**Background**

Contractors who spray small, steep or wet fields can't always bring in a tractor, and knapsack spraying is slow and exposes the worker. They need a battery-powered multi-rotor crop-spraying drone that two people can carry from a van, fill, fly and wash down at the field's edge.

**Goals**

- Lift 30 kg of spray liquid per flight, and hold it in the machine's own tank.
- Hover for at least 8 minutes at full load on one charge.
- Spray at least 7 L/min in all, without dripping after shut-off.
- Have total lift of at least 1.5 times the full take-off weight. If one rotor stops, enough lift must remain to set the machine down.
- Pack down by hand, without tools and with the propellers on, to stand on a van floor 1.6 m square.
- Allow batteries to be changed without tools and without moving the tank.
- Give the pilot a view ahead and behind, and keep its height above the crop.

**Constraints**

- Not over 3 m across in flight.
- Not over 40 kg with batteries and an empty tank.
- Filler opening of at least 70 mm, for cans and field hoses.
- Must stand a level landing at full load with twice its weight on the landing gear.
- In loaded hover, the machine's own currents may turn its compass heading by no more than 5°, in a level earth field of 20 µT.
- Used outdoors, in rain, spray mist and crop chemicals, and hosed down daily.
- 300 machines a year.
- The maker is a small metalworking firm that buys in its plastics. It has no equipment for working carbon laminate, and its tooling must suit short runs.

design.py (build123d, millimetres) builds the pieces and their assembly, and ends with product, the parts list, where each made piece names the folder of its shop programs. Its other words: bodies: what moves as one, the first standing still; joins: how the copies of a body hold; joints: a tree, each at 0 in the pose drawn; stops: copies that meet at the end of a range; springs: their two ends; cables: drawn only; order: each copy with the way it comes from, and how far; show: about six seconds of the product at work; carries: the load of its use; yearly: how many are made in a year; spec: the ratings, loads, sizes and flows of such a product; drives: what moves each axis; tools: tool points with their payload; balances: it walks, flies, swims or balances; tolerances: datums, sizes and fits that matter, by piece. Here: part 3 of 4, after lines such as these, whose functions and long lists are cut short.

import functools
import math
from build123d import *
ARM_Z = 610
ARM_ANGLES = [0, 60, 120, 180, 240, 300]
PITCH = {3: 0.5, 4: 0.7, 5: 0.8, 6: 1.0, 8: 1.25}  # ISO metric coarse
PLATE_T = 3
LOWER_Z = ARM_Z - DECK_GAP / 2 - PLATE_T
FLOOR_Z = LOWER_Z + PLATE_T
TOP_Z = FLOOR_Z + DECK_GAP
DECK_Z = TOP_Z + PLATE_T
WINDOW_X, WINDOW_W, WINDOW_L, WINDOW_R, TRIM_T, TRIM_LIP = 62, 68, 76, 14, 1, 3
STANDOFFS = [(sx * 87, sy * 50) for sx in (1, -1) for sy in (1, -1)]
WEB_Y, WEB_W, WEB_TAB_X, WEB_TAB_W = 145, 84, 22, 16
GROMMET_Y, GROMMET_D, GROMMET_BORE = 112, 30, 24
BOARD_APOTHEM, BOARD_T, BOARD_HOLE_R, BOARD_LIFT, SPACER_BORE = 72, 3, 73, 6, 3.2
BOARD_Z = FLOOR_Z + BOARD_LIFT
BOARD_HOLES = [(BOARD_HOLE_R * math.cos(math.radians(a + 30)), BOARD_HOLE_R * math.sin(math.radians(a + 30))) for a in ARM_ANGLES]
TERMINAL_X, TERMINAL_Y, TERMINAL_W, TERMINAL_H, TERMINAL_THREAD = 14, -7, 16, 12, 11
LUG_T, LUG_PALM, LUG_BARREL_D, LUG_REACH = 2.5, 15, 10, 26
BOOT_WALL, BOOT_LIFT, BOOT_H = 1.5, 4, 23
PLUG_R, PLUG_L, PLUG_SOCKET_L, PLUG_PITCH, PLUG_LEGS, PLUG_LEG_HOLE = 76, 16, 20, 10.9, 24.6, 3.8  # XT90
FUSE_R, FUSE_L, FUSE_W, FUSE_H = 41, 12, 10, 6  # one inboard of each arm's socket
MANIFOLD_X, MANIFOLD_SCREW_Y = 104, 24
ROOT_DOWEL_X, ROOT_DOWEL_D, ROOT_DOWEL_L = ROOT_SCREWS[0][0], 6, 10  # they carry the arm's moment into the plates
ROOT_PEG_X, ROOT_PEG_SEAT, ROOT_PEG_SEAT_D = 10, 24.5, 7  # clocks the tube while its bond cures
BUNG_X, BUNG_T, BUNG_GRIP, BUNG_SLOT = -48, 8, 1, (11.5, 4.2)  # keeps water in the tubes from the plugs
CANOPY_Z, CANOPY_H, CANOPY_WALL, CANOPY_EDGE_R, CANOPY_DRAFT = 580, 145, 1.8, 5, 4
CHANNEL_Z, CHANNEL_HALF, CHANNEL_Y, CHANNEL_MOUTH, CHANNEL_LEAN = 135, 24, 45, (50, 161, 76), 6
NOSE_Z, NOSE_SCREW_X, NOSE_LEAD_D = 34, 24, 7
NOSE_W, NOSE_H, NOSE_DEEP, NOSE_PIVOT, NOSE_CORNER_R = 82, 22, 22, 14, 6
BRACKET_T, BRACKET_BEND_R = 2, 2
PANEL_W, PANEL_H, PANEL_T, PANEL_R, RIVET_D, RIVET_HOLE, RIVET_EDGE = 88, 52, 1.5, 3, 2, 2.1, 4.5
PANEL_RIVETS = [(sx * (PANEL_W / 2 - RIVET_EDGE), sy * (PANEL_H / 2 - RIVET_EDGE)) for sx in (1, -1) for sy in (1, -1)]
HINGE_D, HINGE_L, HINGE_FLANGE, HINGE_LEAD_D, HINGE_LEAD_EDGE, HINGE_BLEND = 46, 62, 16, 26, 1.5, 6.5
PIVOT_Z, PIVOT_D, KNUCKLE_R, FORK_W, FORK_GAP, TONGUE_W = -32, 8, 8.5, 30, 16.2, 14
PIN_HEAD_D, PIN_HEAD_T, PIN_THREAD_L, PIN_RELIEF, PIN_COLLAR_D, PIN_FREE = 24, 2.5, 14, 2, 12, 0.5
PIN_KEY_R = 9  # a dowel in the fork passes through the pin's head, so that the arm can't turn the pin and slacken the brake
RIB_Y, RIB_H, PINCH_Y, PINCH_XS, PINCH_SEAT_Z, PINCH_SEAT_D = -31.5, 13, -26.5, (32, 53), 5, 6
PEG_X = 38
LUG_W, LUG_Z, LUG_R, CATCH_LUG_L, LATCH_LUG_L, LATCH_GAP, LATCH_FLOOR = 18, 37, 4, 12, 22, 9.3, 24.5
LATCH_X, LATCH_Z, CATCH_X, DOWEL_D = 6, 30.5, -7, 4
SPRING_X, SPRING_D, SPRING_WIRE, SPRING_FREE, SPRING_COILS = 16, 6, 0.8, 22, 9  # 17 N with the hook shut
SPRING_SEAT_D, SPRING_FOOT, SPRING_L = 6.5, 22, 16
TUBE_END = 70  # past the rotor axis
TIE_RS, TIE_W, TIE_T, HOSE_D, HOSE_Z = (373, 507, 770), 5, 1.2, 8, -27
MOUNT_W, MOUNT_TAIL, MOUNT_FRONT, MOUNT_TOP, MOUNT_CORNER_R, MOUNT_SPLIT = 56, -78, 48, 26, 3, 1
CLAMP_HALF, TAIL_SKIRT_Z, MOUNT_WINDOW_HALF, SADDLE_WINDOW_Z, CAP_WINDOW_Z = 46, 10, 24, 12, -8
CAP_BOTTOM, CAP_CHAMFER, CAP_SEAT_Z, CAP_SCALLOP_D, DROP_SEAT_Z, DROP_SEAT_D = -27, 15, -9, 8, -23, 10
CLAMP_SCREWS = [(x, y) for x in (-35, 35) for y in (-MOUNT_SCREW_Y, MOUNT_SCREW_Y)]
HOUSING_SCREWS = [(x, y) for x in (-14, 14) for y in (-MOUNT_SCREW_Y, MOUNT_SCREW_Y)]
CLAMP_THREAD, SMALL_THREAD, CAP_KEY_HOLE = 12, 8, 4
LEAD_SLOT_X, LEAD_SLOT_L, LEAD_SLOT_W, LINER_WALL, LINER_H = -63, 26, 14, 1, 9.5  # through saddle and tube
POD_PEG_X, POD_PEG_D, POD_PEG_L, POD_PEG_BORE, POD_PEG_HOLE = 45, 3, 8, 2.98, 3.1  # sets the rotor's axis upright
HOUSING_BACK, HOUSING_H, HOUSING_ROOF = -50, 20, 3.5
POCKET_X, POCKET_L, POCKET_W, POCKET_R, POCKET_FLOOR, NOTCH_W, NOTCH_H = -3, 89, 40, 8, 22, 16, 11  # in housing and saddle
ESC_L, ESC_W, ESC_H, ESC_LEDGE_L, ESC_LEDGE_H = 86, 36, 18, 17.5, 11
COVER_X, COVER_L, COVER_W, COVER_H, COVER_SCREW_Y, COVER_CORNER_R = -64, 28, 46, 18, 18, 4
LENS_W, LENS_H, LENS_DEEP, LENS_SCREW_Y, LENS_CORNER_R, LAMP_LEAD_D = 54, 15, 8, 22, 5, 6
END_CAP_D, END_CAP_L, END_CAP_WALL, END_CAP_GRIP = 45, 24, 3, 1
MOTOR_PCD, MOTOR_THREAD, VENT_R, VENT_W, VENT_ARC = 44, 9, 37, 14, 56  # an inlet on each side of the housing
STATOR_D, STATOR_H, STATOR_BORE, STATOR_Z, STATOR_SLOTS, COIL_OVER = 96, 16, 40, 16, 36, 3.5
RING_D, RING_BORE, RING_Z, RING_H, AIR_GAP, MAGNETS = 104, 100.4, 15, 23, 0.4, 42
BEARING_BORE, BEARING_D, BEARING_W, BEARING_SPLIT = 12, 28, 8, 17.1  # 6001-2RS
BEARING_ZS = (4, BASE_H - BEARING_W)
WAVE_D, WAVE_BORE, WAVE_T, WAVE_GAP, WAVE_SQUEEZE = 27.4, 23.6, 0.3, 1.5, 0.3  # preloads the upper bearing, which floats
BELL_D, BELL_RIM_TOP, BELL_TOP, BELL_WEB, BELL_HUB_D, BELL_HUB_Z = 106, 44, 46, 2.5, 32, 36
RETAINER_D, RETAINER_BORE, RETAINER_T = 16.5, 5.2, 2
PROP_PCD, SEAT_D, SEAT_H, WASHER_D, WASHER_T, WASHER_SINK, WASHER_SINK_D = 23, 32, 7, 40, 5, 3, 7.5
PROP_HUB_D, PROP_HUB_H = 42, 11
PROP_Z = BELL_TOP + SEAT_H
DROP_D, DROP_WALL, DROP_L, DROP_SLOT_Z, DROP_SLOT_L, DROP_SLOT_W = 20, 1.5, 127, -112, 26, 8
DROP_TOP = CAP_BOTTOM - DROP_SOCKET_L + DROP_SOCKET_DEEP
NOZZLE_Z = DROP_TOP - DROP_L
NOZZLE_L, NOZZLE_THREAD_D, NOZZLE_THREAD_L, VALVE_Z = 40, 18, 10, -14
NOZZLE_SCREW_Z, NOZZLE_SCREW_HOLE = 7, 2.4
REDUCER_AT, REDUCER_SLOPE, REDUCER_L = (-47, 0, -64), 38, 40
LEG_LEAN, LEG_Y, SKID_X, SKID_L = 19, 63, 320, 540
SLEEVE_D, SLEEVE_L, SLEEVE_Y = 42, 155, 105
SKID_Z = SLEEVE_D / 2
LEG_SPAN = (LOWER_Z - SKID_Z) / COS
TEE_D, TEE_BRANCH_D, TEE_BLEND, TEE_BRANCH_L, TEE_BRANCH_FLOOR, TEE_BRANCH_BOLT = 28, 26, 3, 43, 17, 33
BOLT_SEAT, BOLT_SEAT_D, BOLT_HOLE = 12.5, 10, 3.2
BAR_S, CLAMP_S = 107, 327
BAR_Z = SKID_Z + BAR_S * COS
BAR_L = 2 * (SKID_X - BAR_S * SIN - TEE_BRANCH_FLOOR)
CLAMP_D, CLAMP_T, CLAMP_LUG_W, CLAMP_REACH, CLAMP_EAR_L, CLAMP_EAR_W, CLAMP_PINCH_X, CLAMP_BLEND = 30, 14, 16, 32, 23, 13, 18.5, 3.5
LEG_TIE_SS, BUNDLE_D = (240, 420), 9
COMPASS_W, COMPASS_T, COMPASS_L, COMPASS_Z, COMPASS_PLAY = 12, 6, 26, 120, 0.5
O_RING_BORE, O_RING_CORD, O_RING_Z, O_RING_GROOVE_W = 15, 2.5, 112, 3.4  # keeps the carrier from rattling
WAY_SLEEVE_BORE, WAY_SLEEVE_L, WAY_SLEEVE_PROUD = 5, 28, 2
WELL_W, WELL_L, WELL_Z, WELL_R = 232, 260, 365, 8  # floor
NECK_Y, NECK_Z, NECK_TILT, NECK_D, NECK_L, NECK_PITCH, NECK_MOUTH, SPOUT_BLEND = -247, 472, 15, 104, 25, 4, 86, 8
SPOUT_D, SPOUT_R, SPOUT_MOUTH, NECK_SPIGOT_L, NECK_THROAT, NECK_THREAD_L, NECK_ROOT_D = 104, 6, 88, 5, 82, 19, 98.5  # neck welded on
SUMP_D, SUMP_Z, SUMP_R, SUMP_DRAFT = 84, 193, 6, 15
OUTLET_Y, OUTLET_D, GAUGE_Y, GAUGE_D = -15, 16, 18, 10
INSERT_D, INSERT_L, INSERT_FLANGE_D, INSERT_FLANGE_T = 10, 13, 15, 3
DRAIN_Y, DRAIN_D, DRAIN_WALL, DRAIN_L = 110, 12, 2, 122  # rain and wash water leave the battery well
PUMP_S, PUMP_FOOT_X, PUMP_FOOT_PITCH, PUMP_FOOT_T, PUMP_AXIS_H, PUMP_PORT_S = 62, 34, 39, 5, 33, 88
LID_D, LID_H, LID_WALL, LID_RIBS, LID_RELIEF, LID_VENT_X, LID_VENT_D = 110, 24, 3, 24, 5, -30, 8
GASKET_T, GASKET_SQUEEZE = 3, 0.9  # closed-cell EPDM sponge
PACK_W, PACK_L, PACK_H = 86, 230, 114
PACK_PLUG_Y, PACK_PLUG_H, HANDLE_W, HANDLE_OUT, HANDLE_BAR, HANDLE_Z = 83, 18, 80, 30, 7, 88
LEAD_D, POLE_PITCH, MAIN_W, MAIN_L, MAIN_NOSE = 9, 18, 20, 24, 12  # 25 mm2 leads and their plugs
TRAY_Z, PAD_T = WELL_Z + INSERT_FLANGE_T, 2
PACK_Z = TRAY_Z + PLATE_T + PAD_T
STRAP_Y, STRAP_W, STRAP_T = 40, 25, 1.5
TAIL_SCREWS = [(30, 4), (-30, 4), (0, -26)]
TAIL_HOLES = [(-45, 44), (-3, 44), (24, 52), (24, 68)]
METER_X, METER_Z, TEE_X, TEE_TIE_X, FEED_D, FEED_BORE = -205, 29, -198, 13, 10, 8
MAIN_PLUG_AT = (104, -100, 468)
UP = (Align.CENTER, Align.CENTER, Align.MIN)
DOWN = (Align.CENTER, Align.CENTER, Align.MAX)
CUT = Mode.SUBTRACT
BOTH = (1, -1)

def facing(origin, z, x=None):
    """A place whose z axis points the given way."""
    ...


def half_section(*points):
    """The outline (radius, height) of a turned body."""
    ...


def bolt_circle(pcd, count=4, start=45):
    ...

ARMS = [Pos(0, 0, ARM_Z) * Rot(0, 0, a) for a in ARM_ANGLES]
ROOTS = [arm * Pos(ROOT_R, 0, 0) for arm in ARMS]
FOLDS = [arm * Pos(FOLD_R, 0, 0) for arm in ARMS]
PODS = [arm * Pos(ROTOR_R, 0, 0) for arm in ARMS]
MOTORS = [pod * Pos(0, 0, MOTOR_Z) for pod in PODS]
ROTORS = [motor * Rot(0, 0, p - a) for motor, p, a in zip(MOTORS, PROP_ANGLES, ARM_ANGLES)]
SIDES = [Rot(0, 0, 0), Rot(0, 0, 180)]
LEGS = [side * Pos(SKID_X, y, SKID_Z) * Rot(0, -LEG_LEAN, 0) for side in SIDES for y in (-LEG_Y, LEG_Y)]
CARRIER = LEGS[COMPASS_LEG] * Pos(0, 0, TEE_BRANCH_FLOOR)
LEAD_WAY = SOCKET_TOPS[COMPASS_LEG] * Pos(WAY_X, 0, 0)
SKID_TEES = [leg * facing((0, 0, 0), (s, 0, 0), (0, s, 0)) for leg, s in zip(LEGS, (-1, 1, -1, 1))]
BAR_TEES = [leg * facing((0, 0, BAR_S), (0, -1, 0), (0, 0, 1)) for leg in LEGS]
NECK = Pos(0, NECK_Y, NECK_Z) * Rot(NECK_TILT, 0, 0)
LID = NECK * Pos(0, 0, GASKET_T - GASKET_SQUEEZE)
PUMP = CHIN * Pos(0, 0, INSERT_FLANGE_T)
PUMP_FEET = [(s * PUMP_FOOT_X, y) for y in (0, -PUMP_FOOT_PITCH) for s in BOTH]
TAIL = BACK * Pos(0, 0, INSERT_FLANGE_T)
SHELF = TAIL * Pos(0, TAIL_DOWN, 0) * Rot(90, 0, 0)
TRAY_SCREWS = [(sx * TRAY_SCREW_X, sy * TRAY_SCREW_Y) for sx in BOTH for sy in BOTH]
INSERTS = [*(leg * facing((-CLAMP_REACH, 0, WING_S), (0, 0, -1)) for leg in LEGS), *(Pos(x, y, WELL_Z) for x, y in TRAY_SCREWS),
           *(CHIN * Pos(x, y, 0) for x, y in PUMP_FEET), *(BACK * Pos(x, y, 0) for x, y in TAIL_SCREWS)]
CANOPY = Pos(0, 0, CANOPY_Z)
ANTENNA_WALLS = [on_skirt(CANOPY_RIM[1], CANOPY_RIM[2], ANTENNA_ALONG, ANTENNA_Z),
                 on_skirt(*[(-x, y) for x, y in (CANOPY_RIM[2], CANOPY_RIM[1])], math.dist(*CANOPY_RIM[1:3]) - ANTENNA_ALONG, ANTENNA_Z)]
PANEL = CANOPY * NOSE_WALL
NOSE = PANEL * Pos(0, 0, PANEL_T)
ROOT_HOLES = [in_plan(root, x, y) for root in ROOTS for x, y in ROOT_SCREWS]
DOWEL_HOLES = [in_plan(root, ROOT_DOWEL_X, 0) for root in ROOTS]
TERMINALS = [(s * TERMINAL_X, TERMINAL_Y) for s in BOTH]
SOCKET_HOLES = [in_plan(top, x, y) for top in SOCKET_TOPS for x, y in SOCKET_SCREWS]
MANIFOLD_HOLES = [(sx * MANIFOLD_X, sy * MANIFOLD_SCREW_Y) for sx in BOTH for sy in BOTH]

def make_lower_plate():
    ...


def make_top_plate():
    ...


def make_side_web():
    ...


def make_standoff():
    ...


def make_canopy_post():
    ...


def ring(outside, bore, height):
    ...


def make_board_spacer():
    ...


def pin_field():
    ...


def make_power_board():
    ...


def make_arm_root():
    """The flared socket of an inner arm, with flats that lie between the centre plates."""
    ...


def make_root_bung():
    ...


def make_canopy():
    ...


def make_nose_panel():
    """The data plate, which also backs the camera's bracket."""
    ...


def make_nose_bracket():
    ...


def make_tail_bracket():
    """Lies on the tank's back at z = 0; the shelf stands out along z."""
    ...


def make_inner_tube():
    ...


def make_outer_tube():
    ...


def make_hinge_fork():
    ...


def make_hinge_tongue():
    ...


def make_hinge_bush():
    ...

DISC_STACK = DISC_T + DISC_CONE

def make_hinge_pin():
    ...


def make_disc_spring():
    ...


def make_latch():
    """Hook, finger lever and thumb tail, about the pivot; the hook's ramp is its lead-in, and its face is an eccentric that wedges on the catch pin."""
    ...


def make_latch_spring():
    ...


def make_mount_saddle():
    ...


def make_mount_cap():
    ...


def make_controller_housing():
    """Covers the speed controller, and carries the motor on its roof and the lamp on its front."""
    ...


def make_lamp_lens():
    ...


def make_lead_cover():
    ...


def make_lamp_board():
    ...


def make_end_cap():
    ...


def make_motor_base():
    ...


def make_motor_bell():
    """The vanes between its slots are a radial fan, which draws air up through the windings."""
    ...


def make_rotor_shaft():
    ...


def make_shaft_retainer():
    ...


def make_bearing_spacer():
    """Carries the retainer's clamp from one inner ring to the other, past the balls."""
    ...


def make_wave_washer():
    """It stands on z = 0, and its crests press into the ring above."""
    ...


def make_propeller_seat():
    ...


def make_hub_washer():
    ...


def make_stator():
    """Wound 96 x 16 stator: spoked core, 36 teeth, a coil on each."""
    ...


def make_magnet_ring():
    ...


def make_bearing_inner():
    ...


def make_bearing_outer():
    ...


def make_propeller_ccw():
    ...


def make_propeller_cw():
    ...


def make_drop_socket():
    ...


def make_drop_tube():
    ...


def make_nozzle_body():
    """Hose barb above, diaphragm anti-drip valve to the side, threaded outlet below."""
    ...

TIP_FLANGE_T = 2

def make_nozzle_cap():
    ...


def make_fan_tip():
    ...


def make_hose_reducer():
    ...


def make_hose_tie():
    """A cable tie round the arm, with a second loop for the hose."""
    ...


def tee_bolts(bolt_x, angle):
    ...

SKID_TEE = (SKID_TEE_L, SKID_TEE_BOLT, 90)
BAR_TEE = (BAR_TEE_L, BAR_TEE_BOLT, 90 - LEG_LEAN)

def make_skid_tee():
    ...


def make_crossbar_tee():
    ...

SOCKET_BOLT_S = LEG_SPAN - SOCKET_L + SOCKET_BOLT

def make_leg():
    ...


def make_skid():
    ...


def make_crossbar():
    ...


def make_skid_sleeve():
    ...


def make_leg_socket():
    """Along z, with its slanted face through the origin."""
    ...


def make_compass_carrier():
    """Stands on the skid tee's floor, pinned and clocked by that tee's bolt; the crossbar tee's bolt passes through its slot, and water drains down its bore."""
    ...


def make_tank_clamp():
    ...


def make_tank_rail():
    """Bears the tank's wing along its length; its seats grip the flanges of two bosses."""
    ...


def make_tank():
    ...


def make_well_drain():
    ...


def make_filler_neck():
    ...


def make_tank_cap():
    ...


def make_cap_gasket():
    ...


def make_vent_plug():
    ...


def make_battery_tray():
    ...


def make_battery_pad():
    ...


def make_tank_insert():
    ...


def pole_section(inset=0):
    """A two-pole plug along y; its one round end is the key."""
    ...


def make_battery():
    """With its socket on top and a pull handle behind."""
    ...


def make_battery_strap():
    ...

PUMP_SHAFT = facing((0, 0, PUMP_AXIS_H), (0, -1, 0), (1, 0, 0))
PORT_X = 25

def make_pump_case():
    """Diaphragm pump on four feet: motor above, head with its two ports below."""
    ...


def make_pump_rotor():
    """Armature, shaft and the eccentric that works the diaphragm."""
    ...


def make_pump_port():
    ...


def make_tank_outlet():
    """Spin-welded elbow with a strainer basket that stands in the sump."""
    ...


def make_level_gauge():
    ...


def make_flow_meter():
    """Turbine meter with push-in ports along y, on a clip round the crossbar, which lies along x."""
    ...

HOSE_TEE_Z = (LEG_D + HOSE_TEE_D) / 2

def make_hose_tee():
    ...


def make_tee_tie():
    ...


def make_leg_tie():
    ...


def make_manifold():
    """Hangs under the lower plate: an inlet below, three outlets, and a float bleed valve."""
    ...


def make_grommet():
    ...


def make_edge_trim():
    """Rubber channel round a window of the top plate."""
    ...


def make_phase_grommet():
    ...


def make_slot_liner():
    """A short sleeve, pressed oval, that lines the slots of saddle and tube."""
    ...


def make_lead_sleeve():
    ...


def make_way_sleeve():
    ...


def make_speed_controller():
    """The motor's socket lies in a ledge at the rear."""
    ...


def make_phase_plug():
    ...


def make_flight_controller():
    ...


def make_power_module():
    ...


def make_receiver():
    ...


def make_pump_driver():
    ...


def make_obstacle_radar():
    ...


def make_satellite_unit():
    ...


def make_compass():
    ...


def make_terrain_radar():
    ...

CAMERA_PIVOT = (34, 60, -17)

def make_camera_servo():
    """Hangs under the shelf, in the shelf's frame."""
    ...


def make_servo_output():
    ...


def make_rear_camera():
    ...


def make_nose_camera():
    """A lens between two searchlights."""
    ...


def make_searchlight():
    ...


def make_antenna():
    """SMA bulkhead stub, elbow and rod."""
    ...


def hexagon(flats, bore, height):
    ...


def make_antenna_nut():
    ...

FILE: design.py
def plug_section(inset=0):
    """XT90: two corners are cut off on the minus side, as its key."""
    with BuildSketch(Plane.YZ) as outline:
        Rectangle(21 - 2 * inset, 10 - 2 * inset)
        chamfer(outline.vertices().group_by(Axis.X)[-1], 3 - inset / 2)
    return outline.sketch


def make_arm_plug():
    with BuildPart() as plug:
        extrude(plug_section(), PLUG_L)
        extrude(plug_section(0.98), -10)
    return plug.part


def make_arm_socket():
    with BuildPart() as socket:
        extrude(plug_section(), -PLUG_SOCKET_L)
        extrude(plug_section(1), -11, mode=CUT)
        with Locations(*[(-PLUG_LEGS, s * PLUG_PITCH / 2, 1.5) for s in BOTH]):
            Cylinder(1.7, 11, align=DOWN)
            Box(6, 2.6, 3, align=(Align.MIN, Align.CENTER, Align.MAX))
    return socket.part


def make_arm_fuse():
    with BuildPart() as fuse:
        Box(FUSE_L, FUSE_W, FUSE_H, align=UP)
        chamfer(fuse.edges().group_by(Axis.Z)[-1], 0.5)
    return fuse.part


def make_power_terminal():
    with BuildPart() as terminal:
        Box(TERMINAL_W, TERMINAL_W, TERMINAL_H, align=UP)
        with pin_field():
            Box(1.1, 1.1, 4.5, align=DOWN)
        with Locations((0, 0, TERMINAL_H)):
            Hole(8 / 2, TERMINAL_THREAD)  # M8
    return terminal.part

def make_cable_lug():
    with BuildPart() as lug:
        with BuildSketch():
            Circle(LUG_PALM / 2)
            Rectangle(LUG_BARREL_D - 2, LUG_REACH / 2 + 2, align=(Align.CENTER, Align.MAX))
            Circle(8.4 / 2, mode=CUT)
        extrude(amount=LUG_T)
        with Locations(facing((0, -LUG_REACH / 2, LUG_BARREL_D / 2 - 0.5), (0, -1, 0))):
            Cylinder(LUG_BARREL_D / 2, LUG_REACH / 2, align=UP)
    return lug.part


def make_terminal_boot():
    """Pushed down over a terminal, its screw and the barrel of its lug."""
    grip = TERMINAL_W - 0.3
    with BuildPart() as boot:
        for grow, mode in ((BOOT_WALL, Mode.ADD), (0, CUT)):
            Box(grip + 2 * grow, grip + 2 * grow, BOOT_H - BOOT_WALL + grow, align=UP, mode=mode)
            with Locations((0, 0, TERMINAL_H - BOOT_LIFT - 2 - (mode == CUT))):
                Box(LUG_BARREL_D + 0.5 + 2 * grow, LUG_REACH, LUG_BARREL_D + 3 + (mode == CUT) + grow / 2, align=(Align.CENTER, Align.MAX, Align.MIN), mode=mode)
    return boot.part


def power_plug(length):
    with BuildPart() as plug:
        extrude(pole_section(), length)
        extrude(pole_section(1.98), -MAIN_NOSE)
    return plug.part


def make_pack_plug():
    return power_plug(PACK_PLUG_H)


def make_main_plug():
    return power_plug(MAIN_L)


def make_main_socket():
    with BuildPart() as socket:
        extrude(pole_section(), -MAIN_L)
        extrude(pole_section(2), -MAIN_NOSE - 1, mode=CUT)
    return socket.part


INLINE_D, INLINE_L, INLINE_NOSE = 11, 17, 7


def inline_nose(grip=0):
    with BuildPart() as nose:
        Cylinder(INLINE_D / 2 - 1.5 + grip, INLINE_NOSE, align=DOWN)
        split(bisect_by=Plane.YZ.offset(2.5 - INLINE_D / 2 - grip))
    return nose.part


def make_lead_plug():
    with BuildPart() as plug:
        Cylinder(INLINE_D / 2, INLINE_L, align=UP)
        chamfer(plug.edges().sort_by(Axis.Z)[-1], 2)
        add(inline_nose(0.02))
    return plug.part


def make_lead_socket():
    with BuildPart() as socket:
        Cylinder(INLINE_D / 2, INLINE_L, align=DOWN)
        chamfer(socket.edges().sort_by(Axis.Z)[0], 2)
        add(inline_nose(), mode=CUT)
    return socket.part


# ================================================================ standard parts
def cap_screw(d, length):
    head, key = {3: (5.5, 2.5), 4: (7, 3), 5: (8.5, 4), 8: (13, 6)}[d]
    with BuildPart() as screw:
        revolve(half_section((0, d), (head / 2 - 0.1 * d, d), (head / 2, 0.9 * d), (head / 2, 0), (d / 2, 0), (d / 2, 0.12 * d - length), (0.38 * d, -length), (0, -length)))
        with BuildSketch(Plane.XY.offset(d)):
            RegularPolygon(key / 2, 6, major_radius=False)
        extrude(amount=-0.55 * d, mode=CUT)
    return screw.part


def button_screw(d, length):
    head, key, high = 1.9 * d, {3: 2, 4: 2.5, 5: 3}[d], 0.55 * d
    with BuildPart() as screw:
        revolve(half_section((0, high), (0.4 * d, high), (0.86 * d, 0.4 * high), (head / 2, 0.15 * high), (head / 2, 0), (d / 2, 0), (d / 2, 0.12 * d - length), (0.38 * d, -length), (0, -length)))
        with BuildSketch(Plane.XY.offset(high)):
            RegularPolygon(key / 2, 6, major_radius=False)
        extrude(amount=-0.6 * high, mode=CUT)
    return screw.part


def make_nozzle_screw():
    """Pan-head tapping screw 2.2 x 6.5."""
    with BuildPart() as screw:
        revolve(half_section((0, 1.8), (1.4, 1.8), (2.1, 1.1), (2.1, 0), (1.1, 0), (1.1, -4.7), (0.2, -6.5), (0, -6.5)))
        with Locations((0, 0, 1.8)):
            with PolarLocations(0, 2, angular_range=180):
                Box(2.2, 0.5, 1, align=DOWN, mode=CUT)
    return screw.part


def rivet(d, grip):
    rim, high = 0.875 * d, 0.6 * d
    with BuildPart() as part:
        with BuildSketch(Plane.XZ):
            with BuildLine():
                Polyline((rim, 0), (d / 2, 0), (d / 2, -grip), (rim, -grip))
                TangentArc((0, -grip - high), (rim, -grip), tangent=(1, 0))
                Line((0, -grip - high), (0, high))
                TangentArc((0, high), (rim, 0), tangent=(1, 0))
            make_face()
        revolve()
    return part.part


def lock_nut(d):
    flats, body, high = {3: (5.5, 2.4, 4), 6: (10, 5.2, 7)}[d]
    with BuildPart() as nut:
        add(hexagon(flats, d, body))
        with Locations((0, 0, body)):
            Cone(0.47 * flats, 0.4 * flats, high - body, align=UP)
        Hole(d / 2)
    return nut.part


def make_carrier_ring():
    with BuildPart() as o_ring:
        Torus((O_RING_BORE + O_RING_CORD) / 2, O_RING_CORD / 2)
    return o_ring.part


def dowel(d, length):
    with BuildPart() as pin:
        Cylinder(d / 2, length, align=UP)
        chamfer(pin.edges().filter_by(GeomType.CIRCLE), 0.4)
    return pin.part


# ================================================================ places of the fasteners (a screw's head lies toward z)
FLIP = Rot(180, 0, 0)
ALONG_Y, AGAINST_Y, ALONG_X = Rot(-90, 0, 0), Rot(90, 0, 0), Rot(0, 90, 0)
BOLTED = [*(t * Pos(x, y, 0) * turn for t, turn in zip(SKID_TEES, (FLIP, Pos(), FLIP, Pos())) for x, y in tee_bolts(*SKID_TEE[1:])),
          *(t * Pos(x, y, 0) * turn for t, turn in zip(BAR_TEES, (Pos(), FLIP, Pos(), FLIP)) for x, y in tee_bolts(*BAR_TEE[1:])),
          *(leg * Pos(0, 0, SOCKET_BOLT_S) * turn for leg, turn in zip(LEGS, (AGAINST_Y, ALONG_Y, AGAINST_Y, ALONG_Y)))]
CLAMPS = [leg * Pos(0, 0, CLAMP_S) for leg in LEGS]
LAMPS = [pod * facing((MOUNT_FRONT, 0, MOUNT_TOP + HOUSING_H / 2), (1, 0, 0), (0, 0, -1)) for pod in PODS]
MANIFOLDS = [side * Pos(MANIFOLD_X, 0, LOWER_Z) for side in SIDES]
HOSE_TEE = Pos(TEE_X, LEG_Y, BAR_Z + HOSE_TEE_Z)
METER = Pos(METER_X, -LEG_Y, BAR_Z)
LEG_TIES = [LEGS[j] * facing((0, 0, s), (0, side, 0), (0, 0, 1)) for j, side in ((1, 1), (2, -1)) for s in LEG_TIE_SS]
RECEIVER, SATELLITE, PUMP_DRIVER = (Rot(0, 0, a) * Pos(r, 0, DECK_Z) for a, r in ((90, 104), (150, 132), (210, 126)))
FLIGHT_CONTROLLER, POWER_MODULE, RADAR = (Pos(0, y, DECK_Z) for y in (42, -40, -104.5))
TERRAIN_RADAR = SHELF * Pos((TAIL_HOLES[0][0] + TAIL_HOLES[1][0]) / 2, TAIL_HOLES[0][1], 0) * FLIP
REDUCERS = [pod * Pos(*REDUCER_AT) * Rot(0, REDUCER_SLOPE - 90, 0) for pod in PODS]
PACK_TOP = PACK_Z + PACK_H - 1
PACK_PLUGS = [Pos(s * PACK_W / 2, PACK_PLUG_Y, PACK_TOP) for s in BOTH]
# the leads of the nose camera, pump, camera servo, terrain radar and level gauge part here, so that canopy and tank come off
INLINES = [facing((104, -62, DECK_Z + 15), (0, -1, 0)), facing((190, 52, 276), (-2, -6, -2)), facing((158, 174, 360), (-5, 4, 0)),
           facing((-158, 176, 366), (5, 4, -1)), facing((-130, 172, 306), (7, 1, -4))]
NUT_SIDES = [fold * Pos(0, -FORK_W / 2, PIVOT_Z) * AGAINST_Y for fold in FOLDS]

if __name__ == "__main__":
    arm_root, inner_tube, outer_tube, fork, tongue = make_arm_root(), make_inner_tube(), make_outer_tube(), make_hinge_fork(), make_hinge_tongue()
    bush, hinge_pin, latch, spring, hose_tie = make_hinge_bush(), make_hinge_pin(), make_latch(), make_latch_spring(), make_hose_tie()
    saddle, mount_cap, housing, controller = make_mount_saddle(), make_mount_cap(), make_controller_housing(), make_speed_controller()
    lens, lamp_board, lead_cover, end_cap = make_lamp_lens(), make_lamp_board(), make_lead_cover(), make_end_cap()
    base, stator, magnet_ring, bell, shaft, retainer = make_motor_base(), make_stator(), make_magnet_ring(), make_motor_bell(), make_rotor_shaft(), make_shaft_retainer()
    inner_ring, outer_ring, seat, washer = make_bearing_inner(), make_bearing_outer(), make_propeller_seat(), make_hub_washer()
    ccw, cw = make_propeller_ccw(), make_propeller_cw()
    drop_socket, drop_tube, nozzle, nozzle_cap, fan_tip, reducer = make_drop_socket(), make_drop_tube(), make_nozzle_body(), make_nozzle_cap(), make_fan_tip(), make_hose_reducer()
    leg, skid, crossbar, sleeve, skid_tee, bar_tee = make_leg(), make_skid(), make_crossbar(), make_skid_sleeve(), make_skid_tee(), make_crossbar_tee()
    socket, clamp, rail, insert, battery, strap = make_leg_socket(), make_tank_clamp(), make_tank_rail(), make_tank_insert(), make_battery(), make_battery_strap()
    web, standoff, spacer, frame_grommet, manifold, arm_plug = make_side_web(), make_standoff(), make_board_spacer(), make_grommet(), make_manifold(), make_arm_plug()
    arm_socket, arm_fuse, phase_grommet, lead_sleeve = make_arm_socket(), make_arm_fuse(), make_phase_grommet(), make_lead_sleeve()
    port, tee_tie, antenna, antenna_nut, searchlight = make_pump_port(), make_tee_tie(), make_antenna(), make_antenna_nut(), make_searchlight()
    distance, nozzle_screw, leg_tie, trim, terminal, lug = make_bearing_spacer(), make_nozzle_screw(), make_leg_tie(), make_edge_trim(), make_power_terminal(), make_cable_lug()
    bung, disc_spring, wave_washer, liner, phase_plug, boot = make_root_bung(), make_disc_spring(), make_wave_washer(), make_slot_liner(), make_phase_plug(), make_terminal_boot()
    pack_plug, lead_plug, lead_socket, pin3, panel_rivet = make_pack_plug(), make_lead_plug(), make_lead_socket(), dowel(POD_PEG_D, POD_PEG_L), rivet(RIVET_D, PANEL_T + CANOPY_WALL)
    m3x8, m3x10, m3x12, m3x20, m3x30 = (cap_screw(3, length) for length in (8, 10, 12, 20, 30))
    m4x10, m4x20, m4x30, m5x30, m8x12 = cap_screw(4, 10), cap_screw(4, 20), cap_screw(4, 30), cap_screw(5, 30), cap_screw(8, 12)
    b3x5, b3x8, b3x12, b3x16, b3x25, b4x10, b5x12 = (button_screw(*size) for size in ((3, 5), (3, 8), (3, 12), (3, 16), (3, 25), (4, 10), (5, 12)))
    nut3, nut6, washer3, washer6, pin4, pin6 = lock_nut(3), lock_nut(6), ring(7, 3.2, 0.5), ring(12, 6.4, 1.6), dowel(DOWEL_D, LUG_W), dowel(ROOT_DOWEL_D, ROOT_DOWEL_L)

    assembly = Compound(children=[
        Pos(0, 0, LOWER_Z) * make_lower_plate(),  # Lower plate-1
        Pos(0, 0, TOP_Z) * make_top_plate(),  # Top plate-1
        *[side * Pos(0, WEB_Y + PLATE_T / 2, ARM_Z) * AGAINST_Y * web for side in SIDES],  # Side web
        *[Pos(x, y, FLOOR_Z) * standoff for x, y in STANDOFFS],  # Standoff
        *[place * m3x10 for x, y in STANDOFFS for place in (Pos(x, y, LOWER_Z) * FLIP, Pos(x, y, DECK_Z))],  # Standoff screw
        *[root * arm_root for root in ROOTS],  # Arm root
        *[Pos(x, y, z) * pin6 for x, y in DOWEL_HOLES for z in (LOWER_Z, DECK_Z - ROOT_DOWEL_L)],  # Root dowel
        *[root * Pos(ROOT_PEG_X, 0, -ROOT_PEG_SEAT) * FLIP * b3x8 for root in ROOTS],  # Root peg screw
        *[root * Pos(BUNG_X, 0, 0) * ALONG_X * bung for root in ROOTS],  # Root bung
        *[Pos(x, y, LOWER_Z) * FLIP * m4x10 for x, y in ROOT_HOLES],  # Root screw
        *[Pos(x, y, DECK_Z) * m4x10 for x, y in ROOT_HOLES],  # Root screw
        *[Pos(0, s * GROMMET_Y, LOWER_Z) * frame_grommet for s in BOTH],  # Grommet
        *[Pos(s * WINDOW_X, 0, TOP_Z) * trim for s in BOTH],  # Edge trim
        *[Pos(x, y, FLOOR_Z) * spacer for x, y in BOARD_HOLES],  # Board spacer
        Pos(0, 0, BOARD_Z) * make_power_board(),  # Power board-1
        *[Pos(x, y, BOARD_Z + BOARD_T) * m3x12 for x, y in BOARD_HOLES],  # Board screw
        *[Pos(x, y, BOARD_Z + BOARD_T) * terminal for x, y in TERMINALS],  # Power terminal
        *[Pos(x, y, BOARD_Z + BOARD_T + TERMINAL_H) * lug for x, y in TERMINALS],  # Cable lug
        *[Pos(x, y, BOARD_Z + BOARD_T + TERMINAL_H + LUG_T) * m8x12 for x, y in TERMINALS],  # Terminal screw
        *[Pos(x, y, BOARD_Z + BOARD_T + BOOT_LIFT) * boot for x, y in TERMINALS],  # Terminal boot
        *[Rot(0, 0, a) * Pos(PLUG_R, 0, BOARD_Z + BOARD_T + 5) * arm_plug for a in ARM_ANGLES],  # Arm plug
        *[Rot(0, 0, a) * Pos(PLUG_R, 0, BOARD_Z + BOARD_T + 5) * arm_socket for a in ARM_ANGLES],  # Arm socket
        *[Rot(0, 0, a) * Pos(FUSE_R, 0, BOARD_Z + BOARD_T) * arm_fuse for a in ARM_ANGLES],  # Arm fuse
        Pos(0, 0, DECK_Z) * make_canopy_post(),  # Canopy post-1
        *[place * b5x12 for place in (Pos(0, 0, TOP_Z) * FLIP, CANOPY * Pos(0, 0, CHANNEL_Z + 1.2))],  # Post screw
        FLIGHT_CONTROLLER * make_flight_controller(),  # Flight controller-1
        POWER_MODULE * make_power_module(),  # Power module-1
        RECEIVER * make_receiver(),  # Receiver-1
        PUMP_DRIVER * make_pump_driver(),  # Pump driver-1
        SATELLITE * make_satellite_unit(),  # Satellite unit-1
        RADAR * make_obstacle_radar(),  # Obstacle radar-1
        CANOPY * make_canopy(),  # Canopy-1
        CANOPY * Pos(0, 0, CHANNEL_Z) * ring(15, 5.3, 1.2),  # Canopy washer-1
        PANEL * make_nose_panel(),  # Nose panel-1
        *[NOSE * Pos(x, y, 0) * panel_rivet for x, y in PANEL_RIVETS],  # Panel rivet
        NOSE * make_nose_bracket(),  # Nose bracket-1
        *[NOSE * Pos(s * NOSE_SCREW_X, 0, BRACKET_T) * b3x12 for s in BOTH],  # Nose screw
        *[PANEL * Pos(s * NOSE_SCREW_X, 0, -CANOPY_WALL) * FLIP * washer3 for s in BOTH],  # Nose washer
        *[PANEL * Pos(s * NOSE_SCREW_X, 0, -CANOPY_WALL - 0.5) * FLIP * nut3 for s in BOTH],  # Nose nut
        NOSE * Pos(0, 0, NOSE_PIVOT) * make_nose_camera(),  # Nose camera-1
        *[NOSE * Pos(s * 31, 0, NOSE_PIVOT + 9) * searchlight for s in BOTH],  # Searchlight
        *[NOSE * facing((s * (NOSE_W / 2 + BRACKET_T), 0, NOSE_PIVOT), (s, 0, 0)) * b3x8 for s in BOTH],  # Sensor screw
        *[CANOPY * wall * antenna for wall in ANTENNA_WALLS],  # Antenna
        *[CANOPY * wall * Pos(0, 0, -CANOPY_WALL) * FLIP * antenna_nut for wall in ANTENNA_WALLS],  # Antenna nut

        *[root * inner_tube for root in ROOTS],  # Inner tube
        *[fold * fork for fold in FOLDS],  # Hinge fork
        *[fold * tongue for fold in FOLDS],  # Hinge tongue
        *[fold * Pos(s * x, PINCH_Y, PINCH_SEAT_Z) * m3x12 for fold in FOLDS for s in (-1, 1) for x in PINCH_XS],  # Pinch screw
        *[fold * Pos(s * PEG_X, 0, HINGE_D / 2) * b3x5 for fold in FOLDS for s in (-1, 1)],  # Peg screw
        *[fold * facing((0, s * TONGUE_W / 2, PIVOT_Z), (0, s, 0)) * bush for fold in FOLDS for s in BOTH],  # Hinge bush
        *[fold * Pos(0, FORK_W / 2 + PIN_FREE, PIVOT_Z) * ALONG_Y * hinge_pin for fold in FOLDS],  # Hinge pin
        *[fold * Pos(-PIN_KEY_R, FORK_W / 2 + PIN_FREE + PIN_HEAD_T - POD_PEG_L, PIVOT_Z) * ALONG_Y * pin3 for fold in FOLDS],  # Pin key
        *[side * disc_spring for side in NUT_SIDES],  # Disc spring
        *[side * Pos(0, 0, DISC_STACK) * washer6 for side in NUT_SIDES],  # Hinge washer
        *[side * Pos(0, 0, DISC_STACK + 1.6) * nut6 for side in NUT_SIDES],  # Hinge nut
        *[fold * Pos(CATCH_X, -LUG_W / 2, LATCH_Z) * ALONG_Y * pin4 for fold in FOLDS],  # Catch pin
        *[fold * Pos(LATCH_X, -LUG_W / 2, LATCH_Z) * ALONG_Y * pin4 for fold in FOLDS],  # Latch pin
        *[fold * Pos(LATCH_X, 0, LATCH_Z) * latch for fold in FOLDS],  # Latch
        *[fold * Pos(SPRING_X, 0, SPRING_FOOT) * spring for fold in FOLDS],  # Latch spring
        *[fold * Pos(HINGE_FLANGE, 0, 0) * outer_tube for fold in FOLDS],  # Outer tube
        *[arm * Pos(r, 0, 0) * hose_tie for arm in ARMS for r in TIE_RS],  # Hose tie
        *[pod * Pos(TUBE_END + END_CAP_WALL - END_CAP_L, 0, 0) * ALONG_X * end_cap for pod in PODS],  # End cap

        *[pod * saddle for pod in PODS],  # Mount saddle
        *[pod * Pos(POD_PEG_X, 0, MOUNT_TOP - POD_PEG_L) * pin3 for pod in PODS],  # Pod dowel
        *[pod * Pos(LEAD_SLOT_X, 0, MOUNT_TOP) * liner for pod in PODS],  # Slot liner
        *[pod * mount_cap for pod in PODS],  # Mount cap
        *[pod * Pos(x, y, CAP_SEAT_Z) * FLIP * m4x20 for pod in PODS for x, y in CLAMP_SCREWS],  # Mount screw
        *[pod * Pos(POCKET_X, 0, POCKET_FLOOR) * controller for pod in PODS],  # Speed controller
        *[pod * Pos(-VENT_R, 0, POCKET_FLOOR + ESC_LEDGE_H) * phase_plug for pod in PODS],  # Phase plug
        *[pod * Pos(0, 0, MOUNT_TOP) * housing for pod in PODS],  # Controller housing
        *[pod * Pos(x, y, SADDLE_WINDOW_Z) * FLIP * m3x20 for pod in PODS for x, y in HOUSING_SCREWS],  # Housing screw
        *[pod * Pos(COVER_X, 0, MOUNT_TOP) * lead_cover for pod in PODS],  # Lead cover
        *[pod * Pos(COVER_X, s * COVER_SCREW_Y, MOUNT_TOP + COVER_H) * b3x25 for pod in PODS for s in BOTH],  # Cover screw
        *[lamp * Rot(0, 0, 90) * lamp_board for lamp in LAMPS],  # Lamp board
        *[lamp * lens for lamp in LAMPS],  # Lamp lens
        *[lamp * Pos(0, s * LENS_SCREW_Y, LENS_DEEP) * b3x16 for lamp in LAMPS for s in BOTH],  # Lens screw
        *[motor * base for motor in MOTORS],  # Motor base
        *[motor * Pos(x, y, -HOUSING_ROOF) * FLIP * b4x10 for motor in MOTORS for x, y in bolt_circle(MOTOR_PCD)],  # Motor screw
        *[motor * Pos(-VENT_R, 0, -HOUSING_ROOF) * phase_grommet for motor in MOTORS],  # Phase grommet
        *[lamp * Pos(0, 0, -1.5) * FLIP * lead_sleeve for lamp in LAMPS],  # Lead sleeve
        *[motor * Pos(0, 0, STATOR_Z) * stator for motor in MOTORS],  # Motor stator
        *[motor * Pos(0, 0, z) * outer_ring for motor in MOTORS for z in BEARING_ZS],  # Bearing outer ring
        *[motor * Pos(0, 0, z) * inner_ring for motor in MOTORS for z in BEARING_ZS],  # Bearing inner ring
        *[motor * Pos(0, 0, BEARING_ZS[1] - WAVE_GAP) * wave_washer for motor in MOTORS],  # Wave washer
        *[rotor * Pos(0, 0, BEARING_ZS[0] + BEARING_W) * distance for rotor in ROTORS],  # Bearing spacer
        *[rotor * Pos(0, 0, RING_Z) * magnet_ring for rotor in ROTORS],  # Magnet ring
        *[rotor * bell for rotor in ROTORS],  # Motor bell
        *[rotor * shaft for rotor in ROTORS],  # Rotor shaft
        *[rotor * Pos(0, 0, BEARING_ZS[0] - RETAINER_T) * retainer for rotor in ROTORS],  # Shaft retainer
        *[rotor * Pos(0, 0, BEARING_ZS[0] - RETAINER_T) * FLIP * b5x12 for rotor in ROTORS],  # Retainer screw
        *[rotor * Pos(0, 0, BELL_TOP) * seat for rotor in ROTORS],  # Propeller seat
        *[rotor * Pos(0, 0, PROP_Z) * ccw for rotor in ROTORS[0::2]],  # Propeller CCW
        *[rotor * Pos(0, 0, PROP_Z) * cw for rotor in ROTORS[1::2]],  # Propeller CW
        *[rotor * Pos(0, 0, PROP_Z + PROP_HUB_H) * washer for rotor in ROTORS],  # Hub washer
        *[rotor * Pos(x, y, PROP_Z + PROP_HUB_H + WASHER_T - WASHER_SINK) * m4x30 for rotor in ROTORS for x, y in bolt_circle(PROP_PCD)],  # Hub screw

        *[pod * Pos(0, 0, CAP_BOTTOM) * drop_socket for pod in PODS],  # Drop socket
        *[pod * Pos(0, 0, DROP_SEAT_Z) * b5x12 for pod in PODS],  # Drop screw
        *[pod * facing((0, 0, DROP_TOP), (-1, 0, 0), (0, 0, -1)) * drop_tube for pod in PODS],  # Drop tube
        *[pod * Pos(0, 0, NOZZLE_Z) * nozzle for pod in PODS],  # Nozzle body
        *[pod * facing((-DROP_D / 2, 0, NOZZLE_Z + NOZZLE_SCREW_Z), (-1, 0, 0)) * nozzle_screw for pod in PODS],  # Nozzle screw
        *[pod * Pos(0, 0, NOZZLE_Z - NOZZLE_L) * fan_tip for pod in PODS],  # Fan tip
        *[pod * Pos(0, 0, NOZZLE_Z - NOZZLE_L) * nozzle_cap for pod in PODS],  # Nozzle cap
        *[place * reducer for place in REDUCERS],  # Hose reducer

        *[side * Pos(SKID_X, 0, SKID_Z) * Rot(0, -LEG_LEAN, 0) * facing((0, -SKID_L / 2, 0), (1, 0, 0), (0, 1, 0)) * skid for side in SIDES],  # Skid
        *[side * facing((SKID_X, s * SLEEVE_Y, SKID_Z), (0, 0, 1), (0, s, 0)) * sleeve for side in SIDES for s in (-1, 1)],  # Skid sleeve
        *[place * skid_tee for place in SKID_TEES],  # Skid tee
        *[place * facing((0, 0, TEE_BRANCH_FLOOR), (1, 0, 0), (0, 0, 1)) * leg for place in LEGS],  # Leg
        CARRIER * make_compass_carrier(),  # Compass carrier-1
        CARRIER * Pos(0, 0, O_RING_Z) * make_carrier_ring(),  # Carrier ring-1
        CARRIER * Pos(0, 0, COMPASS_Z) * make_compass(),  # Compass-1
        LEAD_WAY * Pos(0, 0, PLATE_T + WAY_SLEEVE_PROUD) * FLIP * make_way_sleeve(),  # Way sleeve-1
        *[place * bar_tee for place in BAR_TEES],  # Crossbar tee
        *[Pos(-BAR_L / 2, y, BAR_Z) * AGAINST_Y * crossbar for y in (-LEG_Y, LEG_Y)],  # Crossbar
        *[place * Pos(0, 0, LEG_SPAN) * socket for place in LEGS],  # Leg socket
        *[Pos(x, y, FLOOR_Z) * m4x10 for x, y in SOCKET_HOLES],  # Socket screw
        *[place * Pos(0, 0, BOLT_SEAT) * m3x30 for place in BOLTED],  # Cross bolt
        *[place * FLIP * Pos(0, 0, BOLT_SEAT) * nut3 for place in BOLTED],  # Cross nut
        *[place * clamp for place in CLAMPS],  # Tank clamp
        *[place * Pos(CLAMP_PINCH_X, -CLAMP_EAR_W / 2, -CLAMP_T / 2) * AGAINST_Y * m3x12 for place in CLAMPS],  # Clamp screw
        *[place * Pos(-CLAMP_REACH, LEG_Y, 0) * rail for place in CLAMPS[0::2]],  # Tank rail
        *[place * Pos(-CLAMP_REACH, 0, -CLAMP_T) * FLIP * m5x30 for place in CLAMPS],  # Tank screw

        Pos() * make_tank(),  # Tank-1
        *[place * insert for place in INSERTS],  # Tank insert
        facing((0, DRAIN_Y, WELL_Z), (1, 0, 0), (0, 0, -1)) * make_well_drain(),  # Well drain-1

        NECK * make_filler_neck(),  # Filler neck-1
        LID * make_tank_cap(),  # Tank cap-1
        LID * Pos(0, 0, -GASKET_T) * make_cap_gasket(),  # Cap gasket-1
        LID * Pos(LID_VENT_X, 0, LID_WALL) * make_vent_plug(),  # Vent plug-1
        Pos(0, OUTLET_Y, SUMP_Z) * make_tank_outlet(),  # Tank outlet-1
        Pos(0, GAUGE_Y, SUMP_Z) * make_level_gauge(),  # Level gauge-1
        PUMP * make_pump_case(),  # Pump case-1
        PUMP * PUMP_SHAFT * make_pump_rotor(),  # Pump rotor-1
        *[PUMP * facing((s * PORT_X, -PUMP_PORT_S, PUMP_AXIS_H), (s, 0, 0)) * port for s in BOTH],  # Pump port
        *[PUMP * Pos(x, y, PUMP_FOOT_T) * b5x12 for x, y in PUMP_FEET],  # Insert screw
        Pos(0, 0, TRAY_Z) * make_battery_tray(),  # Battery tray-1
        Pos(0, 0, PACK_Z - PAD_T) * make_battery_pad(),  # Battery pad-1
        *[Pos(x, y, TRAY_Z + PLATE_T) * b5x12 for x, y in TRAY_SCREWS],  # Insert screw
        *[Pos(s * PACK_W / 2, 0, PACK_Z) * battery for s in BOTH],  # Battery
        *[Pos(0, s * STRAP_Y, TRAY_Z) * strap for s in BOTH],  # Battery strap
        *[place * pack_plug for place in PACK_PLUGS],  # Pack plug
        Pos(*MAIN_PLUG_AT) * make_main_socket(),  # Main socket-1
        Pos(*MAIN_PLUG_AT) * make_main_plug(),  # Main plug-1
        *[place * lead_socket for place in INLINES],  # Lead socket
        *[place * lead_plug for place in INLINES],  # Lead plug
        TAIL * make_tail_bracket(),  # Tail bracket-1
        *[TAIL * Pos(x, y, BRACKET_T) * b5x12 for x, y in TAIL_SCREWS],  # Insert screw
        TERRAIN_RADAR * make_terrain_radar(),  # Terrain radar-1
        SHELF * make_camera_servo(),  # Camera servo-1
        SHELF * Pos(*CAMERA_PIVOT) * make_servo_output(),  # Servo output-1
        SHELF * Pos(*CAMERA_PIVOT) * make_rear_camera(),  # Rear camera-1
        *[SHELF * Pos(x, y, BRACKET_T) * b3x8 for x, y in TAIL_HOLES],  # Sensor screw
        METER * make_flow_meter(),  # Flow meter-1
        HOSE_TEE * make_hose_tee(),  # Hose tee-1
        *[Pos(TEE_X + s * TEE_TIE_X, LEG_Y, BAR_Z) * tee_tie for s in BOTH],  # Tee tie
        *[place * leg_tie for place in LEG_TIES],  # Leg tie
        *[place * manifold for place in MANIFOLDS],  # Manifold
        *[Pos(x, y, LOWER_Z - 4) * FLIP * m3x8 for x, y in MANIFOLD_HOLES],  # Manifold screw
    ])


# ================================================================ product
BLACK, SILVER, CARBON, STEEL = "#17171a anodised", "aluminium", "#26262d anodised", "stainless steel"
AL, SHEET = "aluminium 6061-T6", "aluminium 5052-H32"
BLACK_PLASTIC = "#1b1b1d plastic"


def made(name, material, finish, **more):
    return {name: {"folder": name.lower().replace(" ", "_"), "material": material, "finish": finish, **more}}


def bought(name, what, material=None, finish=None, grams=None, **more):
    known = {"material": material, "finish": finish, "grams": grams}
    return {name: {"bought": what, **{k: v for k, v in known.items() if v}, **more}}


def thread(d, start, end, male=False, pitch=None):
    return {"male": male, "d": d, "pitch": pitch or PITCH[d], "from": list(start), "to": list(end)}


def tap(d, place, depth):
    return thread(d, place.position, (place * Pos(0, 0, -depth)).position)


def point(place, x=0, y=0, z=0):
    return [round(v, 3) for v in (place * Pos(x, y, z)).position]


def way(place, x, y, z):
    return [round(v, 6) for v in ((place * Pos(x, y, z)).position - place.position).normalized()]


def each(name, k=0, count=1):
    """The names of the k-th set of count copies."""
    return [f"{name}-{k * count + n + 1}" for n in range(count)]


def one(name, k=0):
    return f"{name}-{k + 1}"


MOTOR = "frameless outrunner motor 9616, 110 rpm/V, 52 V, 36 slots, 42 poles, sensorless"
PUMP_UNIT = "diaphragm pump with brushless motor, 48 V 120 W, 8 L/min, 4 bar"
TILT_UNIT = "micro servo with potentiometer and splined output, 5 V 1 W"
NOSE_UNIT = "720p camera with two LED searchlights, 12 V 8 W"
POWER_PLUG = "keyed anti-spark plug, 60 V 300 A lasting and 500 A peak"
PIECES = {
    **made("Lower plate", AL, BLACK), **made("Top plate", AL, BLACK), **made("Side web", AL, BLACK),
    **made("Standoff", AL, "#b01c22 anodised"), **made("Canopy post", AL, "#b01c22 anodised"), **made("Board spacer", "acetal (POM)", "white plastic"),
    **made("Power board", "FR4", "green plastic"), **made("Lamp board", "FR4", "white plastic"),
    **made("Arm root", AL, CARBON), **made("Inner tube", AL, CARBON), **made("Outer tube", AL, CARBON),
    **made("Canopy", "ASA", "#f1f3f6 plastic"), **made("Nose bracket", SHEET, SILVER), **made("Tail bracket", SHEET, BLACK),
    **made("Hinge fork", AL, BLACK), **made("Hinge tongue", AL, BLACK), **made("Hinge bush", "phosphor bronze", "bronze"),
    **made("Hinge pin", "stainless steel 420", STEEL), **made("Latch", "aluminium 7075-T6", BLACK), **made("Latch spring", "stainless steel 304", STEEL),
    **made("Mount saddle", AL, SILVER), **made("Mount cap", AL, SILVER), **made("Controller housing", AL, BLACK),
    **made("Lamp lens", "PC", "#d6cf86 plastic"), **made("Lead cover", "PC", "#c9bd62 plastic"), **made("End cap", "rubber EPDM", "black rubber"),
    **made("Motor base", AL, BLACK), **made("Motor bell", AL, "#272735 anodised"), **made("Rotor shaft", "stainless steel 303", STEEL),
    **made("Shaft retainer", "stainless steel 303", STEEL), **made("Propeller seat", AL, SILVER), **made("Hub washer", AL, SILVER),
    **made("Drop socket", AL, BLACK), **made("Drop tube", AL, CARBON),
    **made("Leg", AL, CARBON), **made("Skid", AL, CARBON), **made("Crossbar", AL, CARBON), **made("Skid sleeve", "foam", "black rubber"),
    **made("Skid tee", AL, BLACK), **made("Crossbar tee", AL, SILVER), **made("Leg socket", AL, BLACK), **made("Tank clamp", AL, SILVER),
    **made("Tank rail", AL, BLACK), **made("Battery tray", AL, SILVER), **made("Battery pad", "rubber EPDM", "black rubber"),
    **made("Cap gasket", "foam", "black rubber"), **made("Root bung", "foam", "black rubber"), **made("Nose panel", "ASA", "#e9ebee plastic"),
    **made("Tank", "HDPE", "#e2e4e0 plastic"), **made("Filler neck", "HDPE", "#e2e4e0 plastic", threads=[thread(NECK_D, (0, 0, 0), (0, 0, -NECK_THREAD_L), True, NECK_PITCH)]),
    **made("Tank cap", "PP", "#2f7df0 plastic", threads=[thread(NECK_D, (0, 0, LID_WALL - LID_H), (0, 0, -LID_RELIEF), False, NECK_PITCH)]),
    **made("Well drain", "HDPE", "#e2e4e0 plastic"), **made("Bearing spacer", "stainless steel 303", STEEL), **made("Compass carrier", "PA12", BLACK_PLASTIC),

    **bought("Motor stator", MOTOR, "copper", "copper", 470), **bought("Magnet ring", MOTOR, "steel", "#17171a paint", 165),
    **bought("Bearing outer ring", "BEARING 6001"), **bought("Bearing inner ring", "BEARING 6001"),
    **bought("Propeller CCW", "carbon propeller, 850 mm, anticlockwise", "carbon fibre", "#3b405a plastic", 175),
    **bought("Propeller CW", "carbon propeller, 850 mm, clockwise", "carbon fibre", "#3b405a plastic", 175),
    **bought("Speed controller", "potted brushless speed controller, 60 V 80 A lasting and 120 A peak, with motor socket and 12 V lamp output", "aluminium", BLACK, 110),
    **bought("Phase plug", "keyed three-pole motor plug, 60 A lasting and 120 A peak", "PA6", "#e6b91e plastic", 5),
    **bought("Wave washer", "wave spring washer for a 28 mm bearing, 60 N", "stainless spring steel 301", STEEL, 0.4, flexible=True),
    **bought("Disc spring", "disc spring washer DIN 6796 M6, 14 x 6.4 x 1.5", "stainless spring steel 301", STEEL, 1.4),
    **bought("Battery", "lithium polymer battery pack, 7 cells, 25.9 V 28 Ah, with protection, fuse, thermistor, handle and a socket for power and balancing", "ABS", "#23233c plastic", 5050),
    **bought("Battery strap", "hook-and-loop strap, 25 mm", "fabric", "black fabric", 20, flexible=True),
    **bought("Main plug", f"{POWER_PLUG}, main isolator switch", "PA6", "#c8281e plastic", 32), **bought("Main socket", POWER_PLUG.replace("plug", "socket"), "PA6", "#c8281e plastic", 32),
    **bought("Pack plug", f"right-angle {POWER_PLUG}", "PA6", BLACK_PLASTIC, 30),
    **bought("Lead plug", "sealed keyed in-line plug, six poles, 60 V 5 A", "PA6", BLACK_PLASTIC, 3), **bought("Lead socket", "sealed keyed in-line socket, six poles, 60 V 5 A", "PA6", BLACK_PLASTIC, 3),
    **bought("Arm plug", "keyed plug XT90, 90 A", "PA6", "#e6b91e plastic", 8),
    **bought("Arm socket", "keyed board socket XT90PW, 90 A", "PA6", "#e6b91e plastic", 8),
    **bought("Arm fuse", "solder-in board fuse, 75 V DC 125 A, blows within 40 000 A2s", "PA6-GF30", "white plastic", 2),
    **bought("Power terminal", "solder-in screw terminal M8, 16 x 16, 36 pins, 350 A lasting and 500 A peak", "brass", "tin", 23, threads=[tap(8, Pos(0, 0, TERMINAL_H), TERMINAL_THREAD)]),
    **bought("Cable lug", "crimped tube lug, 25 mm2, M8", "copper", "tin", 11), **bought("Terminal boot", "insulating boot for an M8 terminal and lug", "silicone", "black rubber", 4),
    **bought("Edge trim", "rubber edge channel for 3 mm plate", "rubber EPDM", "black rubber", 3),
    **bought("Grommet", "rubber grommet, 30 mm hole, 24 mm bore", "rubber EPDM", "black rubber", 3),
    **bought("Phase grommet", "rubber grommet, 16 mm hole, 13 mm bore", "rubber EPDM", "black rubber", 0.8),
    **bought("Lead sleeve", "silicone cable sleeve, 6 mm", "silicone", "black rubber", 0.2), **bought("Slot liner", "silicone cable sleeve, 22 mm", "silicone", "black rubber", 0.8),
    **bought("Flight controller", "flight controller with inertial sensors and barometer, 5 V 3 W", "aluminium", BLACK, 85),
    **bought("Power module", "power module, 60 V in, 5 V 3 A and 12 V 3 A out", "aluminium", BLACK, 55),
    **bought("Receiver", "radio receiver and video link, 2.4 GHz, 12 V 3 W", "ABS", BLACK_PLASTIC, 25),
    **bought("Pump driver", "brushless pump driver, 60 V 6 A", "aluminium", BLACK, 35),
    **bought("Satellite unit", "satellite receiver, 5 V 0.5 W", "ABS", BLACK_PLASTIC, 40),
    **bought("Compass", "potted three-axis compass with CAN lead and keyed plug, 5 V 0.1 W", "ABS", BLACK_PLASTIC, 4),
    **bought("Carrier ring", f"ORING {O_RING_BORE}x{O_RING_CORD}", "rubber EPDM", "black rubber"), **bought("Way sleeve", "silicone cable sleeve, 7 mm", "silicone", "black rubber", 0.7),
    **bought("Obstacle radar", "obstacle radar, 1 to 40 m, 12 V 2.5 W", "ABS", BLACK_PLASTIC, 80),
    **bought("Terrain radar", "terrain radar, five beams, 12 V 2 W", "ABS", BLACK_PLASTIC, 85,
             threads=[thread(3, (s * (TAIL_HOLES[1][0] - TAIL_HOLES[0][0]) / 2, 0, 0), (s * (TAIL_HOLES[1][0] - TAIL_HOLES[0][0]) / 2, 0, SMALL_THREAD)) for s in BOTH]),
    **bought("Camera servo", TILT_UNIT, "ABS", BLACK_PLASTIC, 24, threads=[tap(3, Pos(x, y, 0), SMALL_THREAD) for x, y in TAIL_HOLES[2:]]),
    **bought("Servo output", TILT_UNIT, "brass", "brass", 3), **bought("Rear camera", "720p camera with a splined hub, 5 V 1 W", "ABS", BLACK_PLASTIC, 14),
    **bought("Nose camera", NOSE_UNIT, "aluminium", BLACK, 60, threads=[tap(3, facing((s * NOSE_W / 2, 0, 0), (s, 0, 0)), SMALL_THREAD) for s in BOTH]),
    **bought("Searchlight", NOSE_UNIT, "PC", "#e8e6b0 plastic", 1),
    **bought("Antenna", "2.4 GHz rod antenna on an SMA bulkhead", "ABS", BLACK_PLASTIC, 12, threads=[thread(6.35, (0, 0, 0), (0, 0, -CANOPY_WALL - 4), True, 0.706)]),
    **bought("Antenna nut", "SMA nut 1/4-36", "brass", "brass", 0.4, threads=[thread(6.35, (0, 0, 0), (0, 0, 2), False, 0.706)]),
    **bought("Pump case", PUMP_UNIT, "PA6-GF30", BLACK_PLASTIC, 500), **bought("Pump rotor", PUMP_UNIT, "steel", "copper", 190),
    **bought("Pump port", PUMP_UNIT, "PP", "#1f6fd0 plastic", 4),
    **bought("Tank outlet", "spin-weld tank outlet with strainer, 10 mm push-in elbow", "HDPE", BLACK_PLASTIC, 14),
    **bought("Level gauge", "spin-weld level sensor, pressure cell, 5 V 0.1 W", "HDPE", BLACK_PLASTIC, 14),
    **bought("Flow meter", "turbine flow sensor on a tube clip, 10 L/min, 5 V 0.1 W", "acetal (POM)", BLACK_PLASTIC, 45),
    **bought("Hose tee", "push-in tee, 10 to 2 x 8 mm", "acetal (POM)", BLACK_PLASTIC, 14),
    **bought("Hose reducer", "push-in reducer, 8 to 6 mm", "acetal (POM)", "#232048 plastic", 6),  # it hangs on its two hoses
    **bought("Manifold", "push-in manifold, 1 to 3 x 8 mm, with automatic air-bleed valve", "acetal (POM)", BLACK_PLASTIC, 26),
    **bought("Hose tie", "two-loop cable tie, 5 mm", "PA6", BLACK_PLASTIC, 1.5, flexible=True),
    **bought("Tee tie", "cable tie, 4 mm", "PA6", "#b3202a plastic", 1, flexible=True), **bought("Leg tie", "cable tie, 4 mm", "PA6", BLACK_PLASTIC, 1, flexible=True),
    **bought("Nozzle body", "nozzle body with diaphragm anti-drip valve, 0.7 bar, 6 mm barb", "PP", BLACK_PLASTIC, 24,
             threads=[thread(NOZZLE_THREAD_D, (0, 0, -NOZZLE_L), (0, 0, NOZZLE_THREAD_L + 1 - NOZZLE_L), True, 1.5)]),
    **bought("Nozzle cap", "winged nozzle cap", "PP", "#17a046 plastic", 6, threads=[thread(NOZZLE_THREAD_D, (0, 0, NOZZLE_THREAD_L), (0, 0, -TIP_FLANGE_T), False, 1.5)]),
    **bought("Fan tip", "flat-fan spray tip 110-03 with screen and seal, 1.35 L/min at 4 bar", "acetal (POM)", "#17a046 plastic", 2),
    **bought("Vent plug", "tank vent plug with splash valve, for an 8 mm hole", "silicone", "#dfe6f2 plastic", 2),
    **bought("Tank insert", "spin-weld boss with a blind stainless insert M5", "HDPE", "#e2e4e0 plastic", 4, threads=[tap(5, Pos(0, 0, INSERT_FLANGE_T), INSERT_FLANGE_T + INSERT_L - 2)]),
}
# liquid thread lock would crack the plastics, or foul the contacts, that these screws touch
PATCHED = ("Post screw", "Cover screw", "Lens screw", "Manifold screw", "Insert screw", "Sensor screw", "Board screw", "Terminal screw")
for name, size in {
    "Standoff screw": "ISO4762 M3x10", "Root screw": "ISO4762 M4x10", "Board screw": "ISO4762 M3x12", "Post screw": "ISO7380 M5x12",
    "Nose screw": "ISO7380 M3x12", "Nose nut": "ISO10511 M3", "Sensor screw": "ISO7380 M3x8", "Pinch screw": "ISO4762 M3x12", "Peg screw": "ISO7380 M3x5",
    "Hinge washer": "ISO7089 M6", "Hinge nut": "ISO7040 M6 with high-strength thread lock", "Catch pin": "ISO2338 4x18", "Latch pin": "ISO2338 4x18", "Mount screw": "ISO4762 M4x20",
    "Housing screw": "ISO4762 M3x20", "Cover screw": "ISO7380 M3x25", "Lens screw": "ISO7380 M3x16", "Motor screw": "ISO7380 M4x10",
    "Retainer screw": "ISO7380 M5x12", "Hub screw": "ISO4762 M4x30", "Drop screw": "ISO7380 M5x12", "Socket screw": "ISO4762 M4x10",
    "Cross bolt": "ISO4762 M3x30", "Cross nut": "ISO10511 M3", "Clamp screw": "ISO4762 M3x12", "Tank screw": "ISO4762 M5x30",
    "Insert screw": "ISO7380 M5x12", "Manifold screw": "ISO4762 M3x8", "Root dowel": "ISO2338 6x10", "Nose washer": "ISO7089 M3",
    "Nozzle screw": "TAPPING 2.2x6.5", "Terminal screw": "ISO4762 M8x12", "Root peg screw": "ISO7380 M3x8", "Pod dowel": "ISO2338 3x8", "Pin key": "ISO2338 3x8",
}.items():
    lock = " with nylon patch" if name in PATCHED else " with thread lock" * (name.endswith("screw") and name not in ("Nose screw", "Nozzle screw"))
    PIECES.update(bought(name, size + lock, "stainless steel 304", STEEL))
PIECES.update(bought("Panel rivet", f"RIVET {RIVET_D}x{PANEL_T + CANOPY_WALL:g}", SHEET, SILVER))
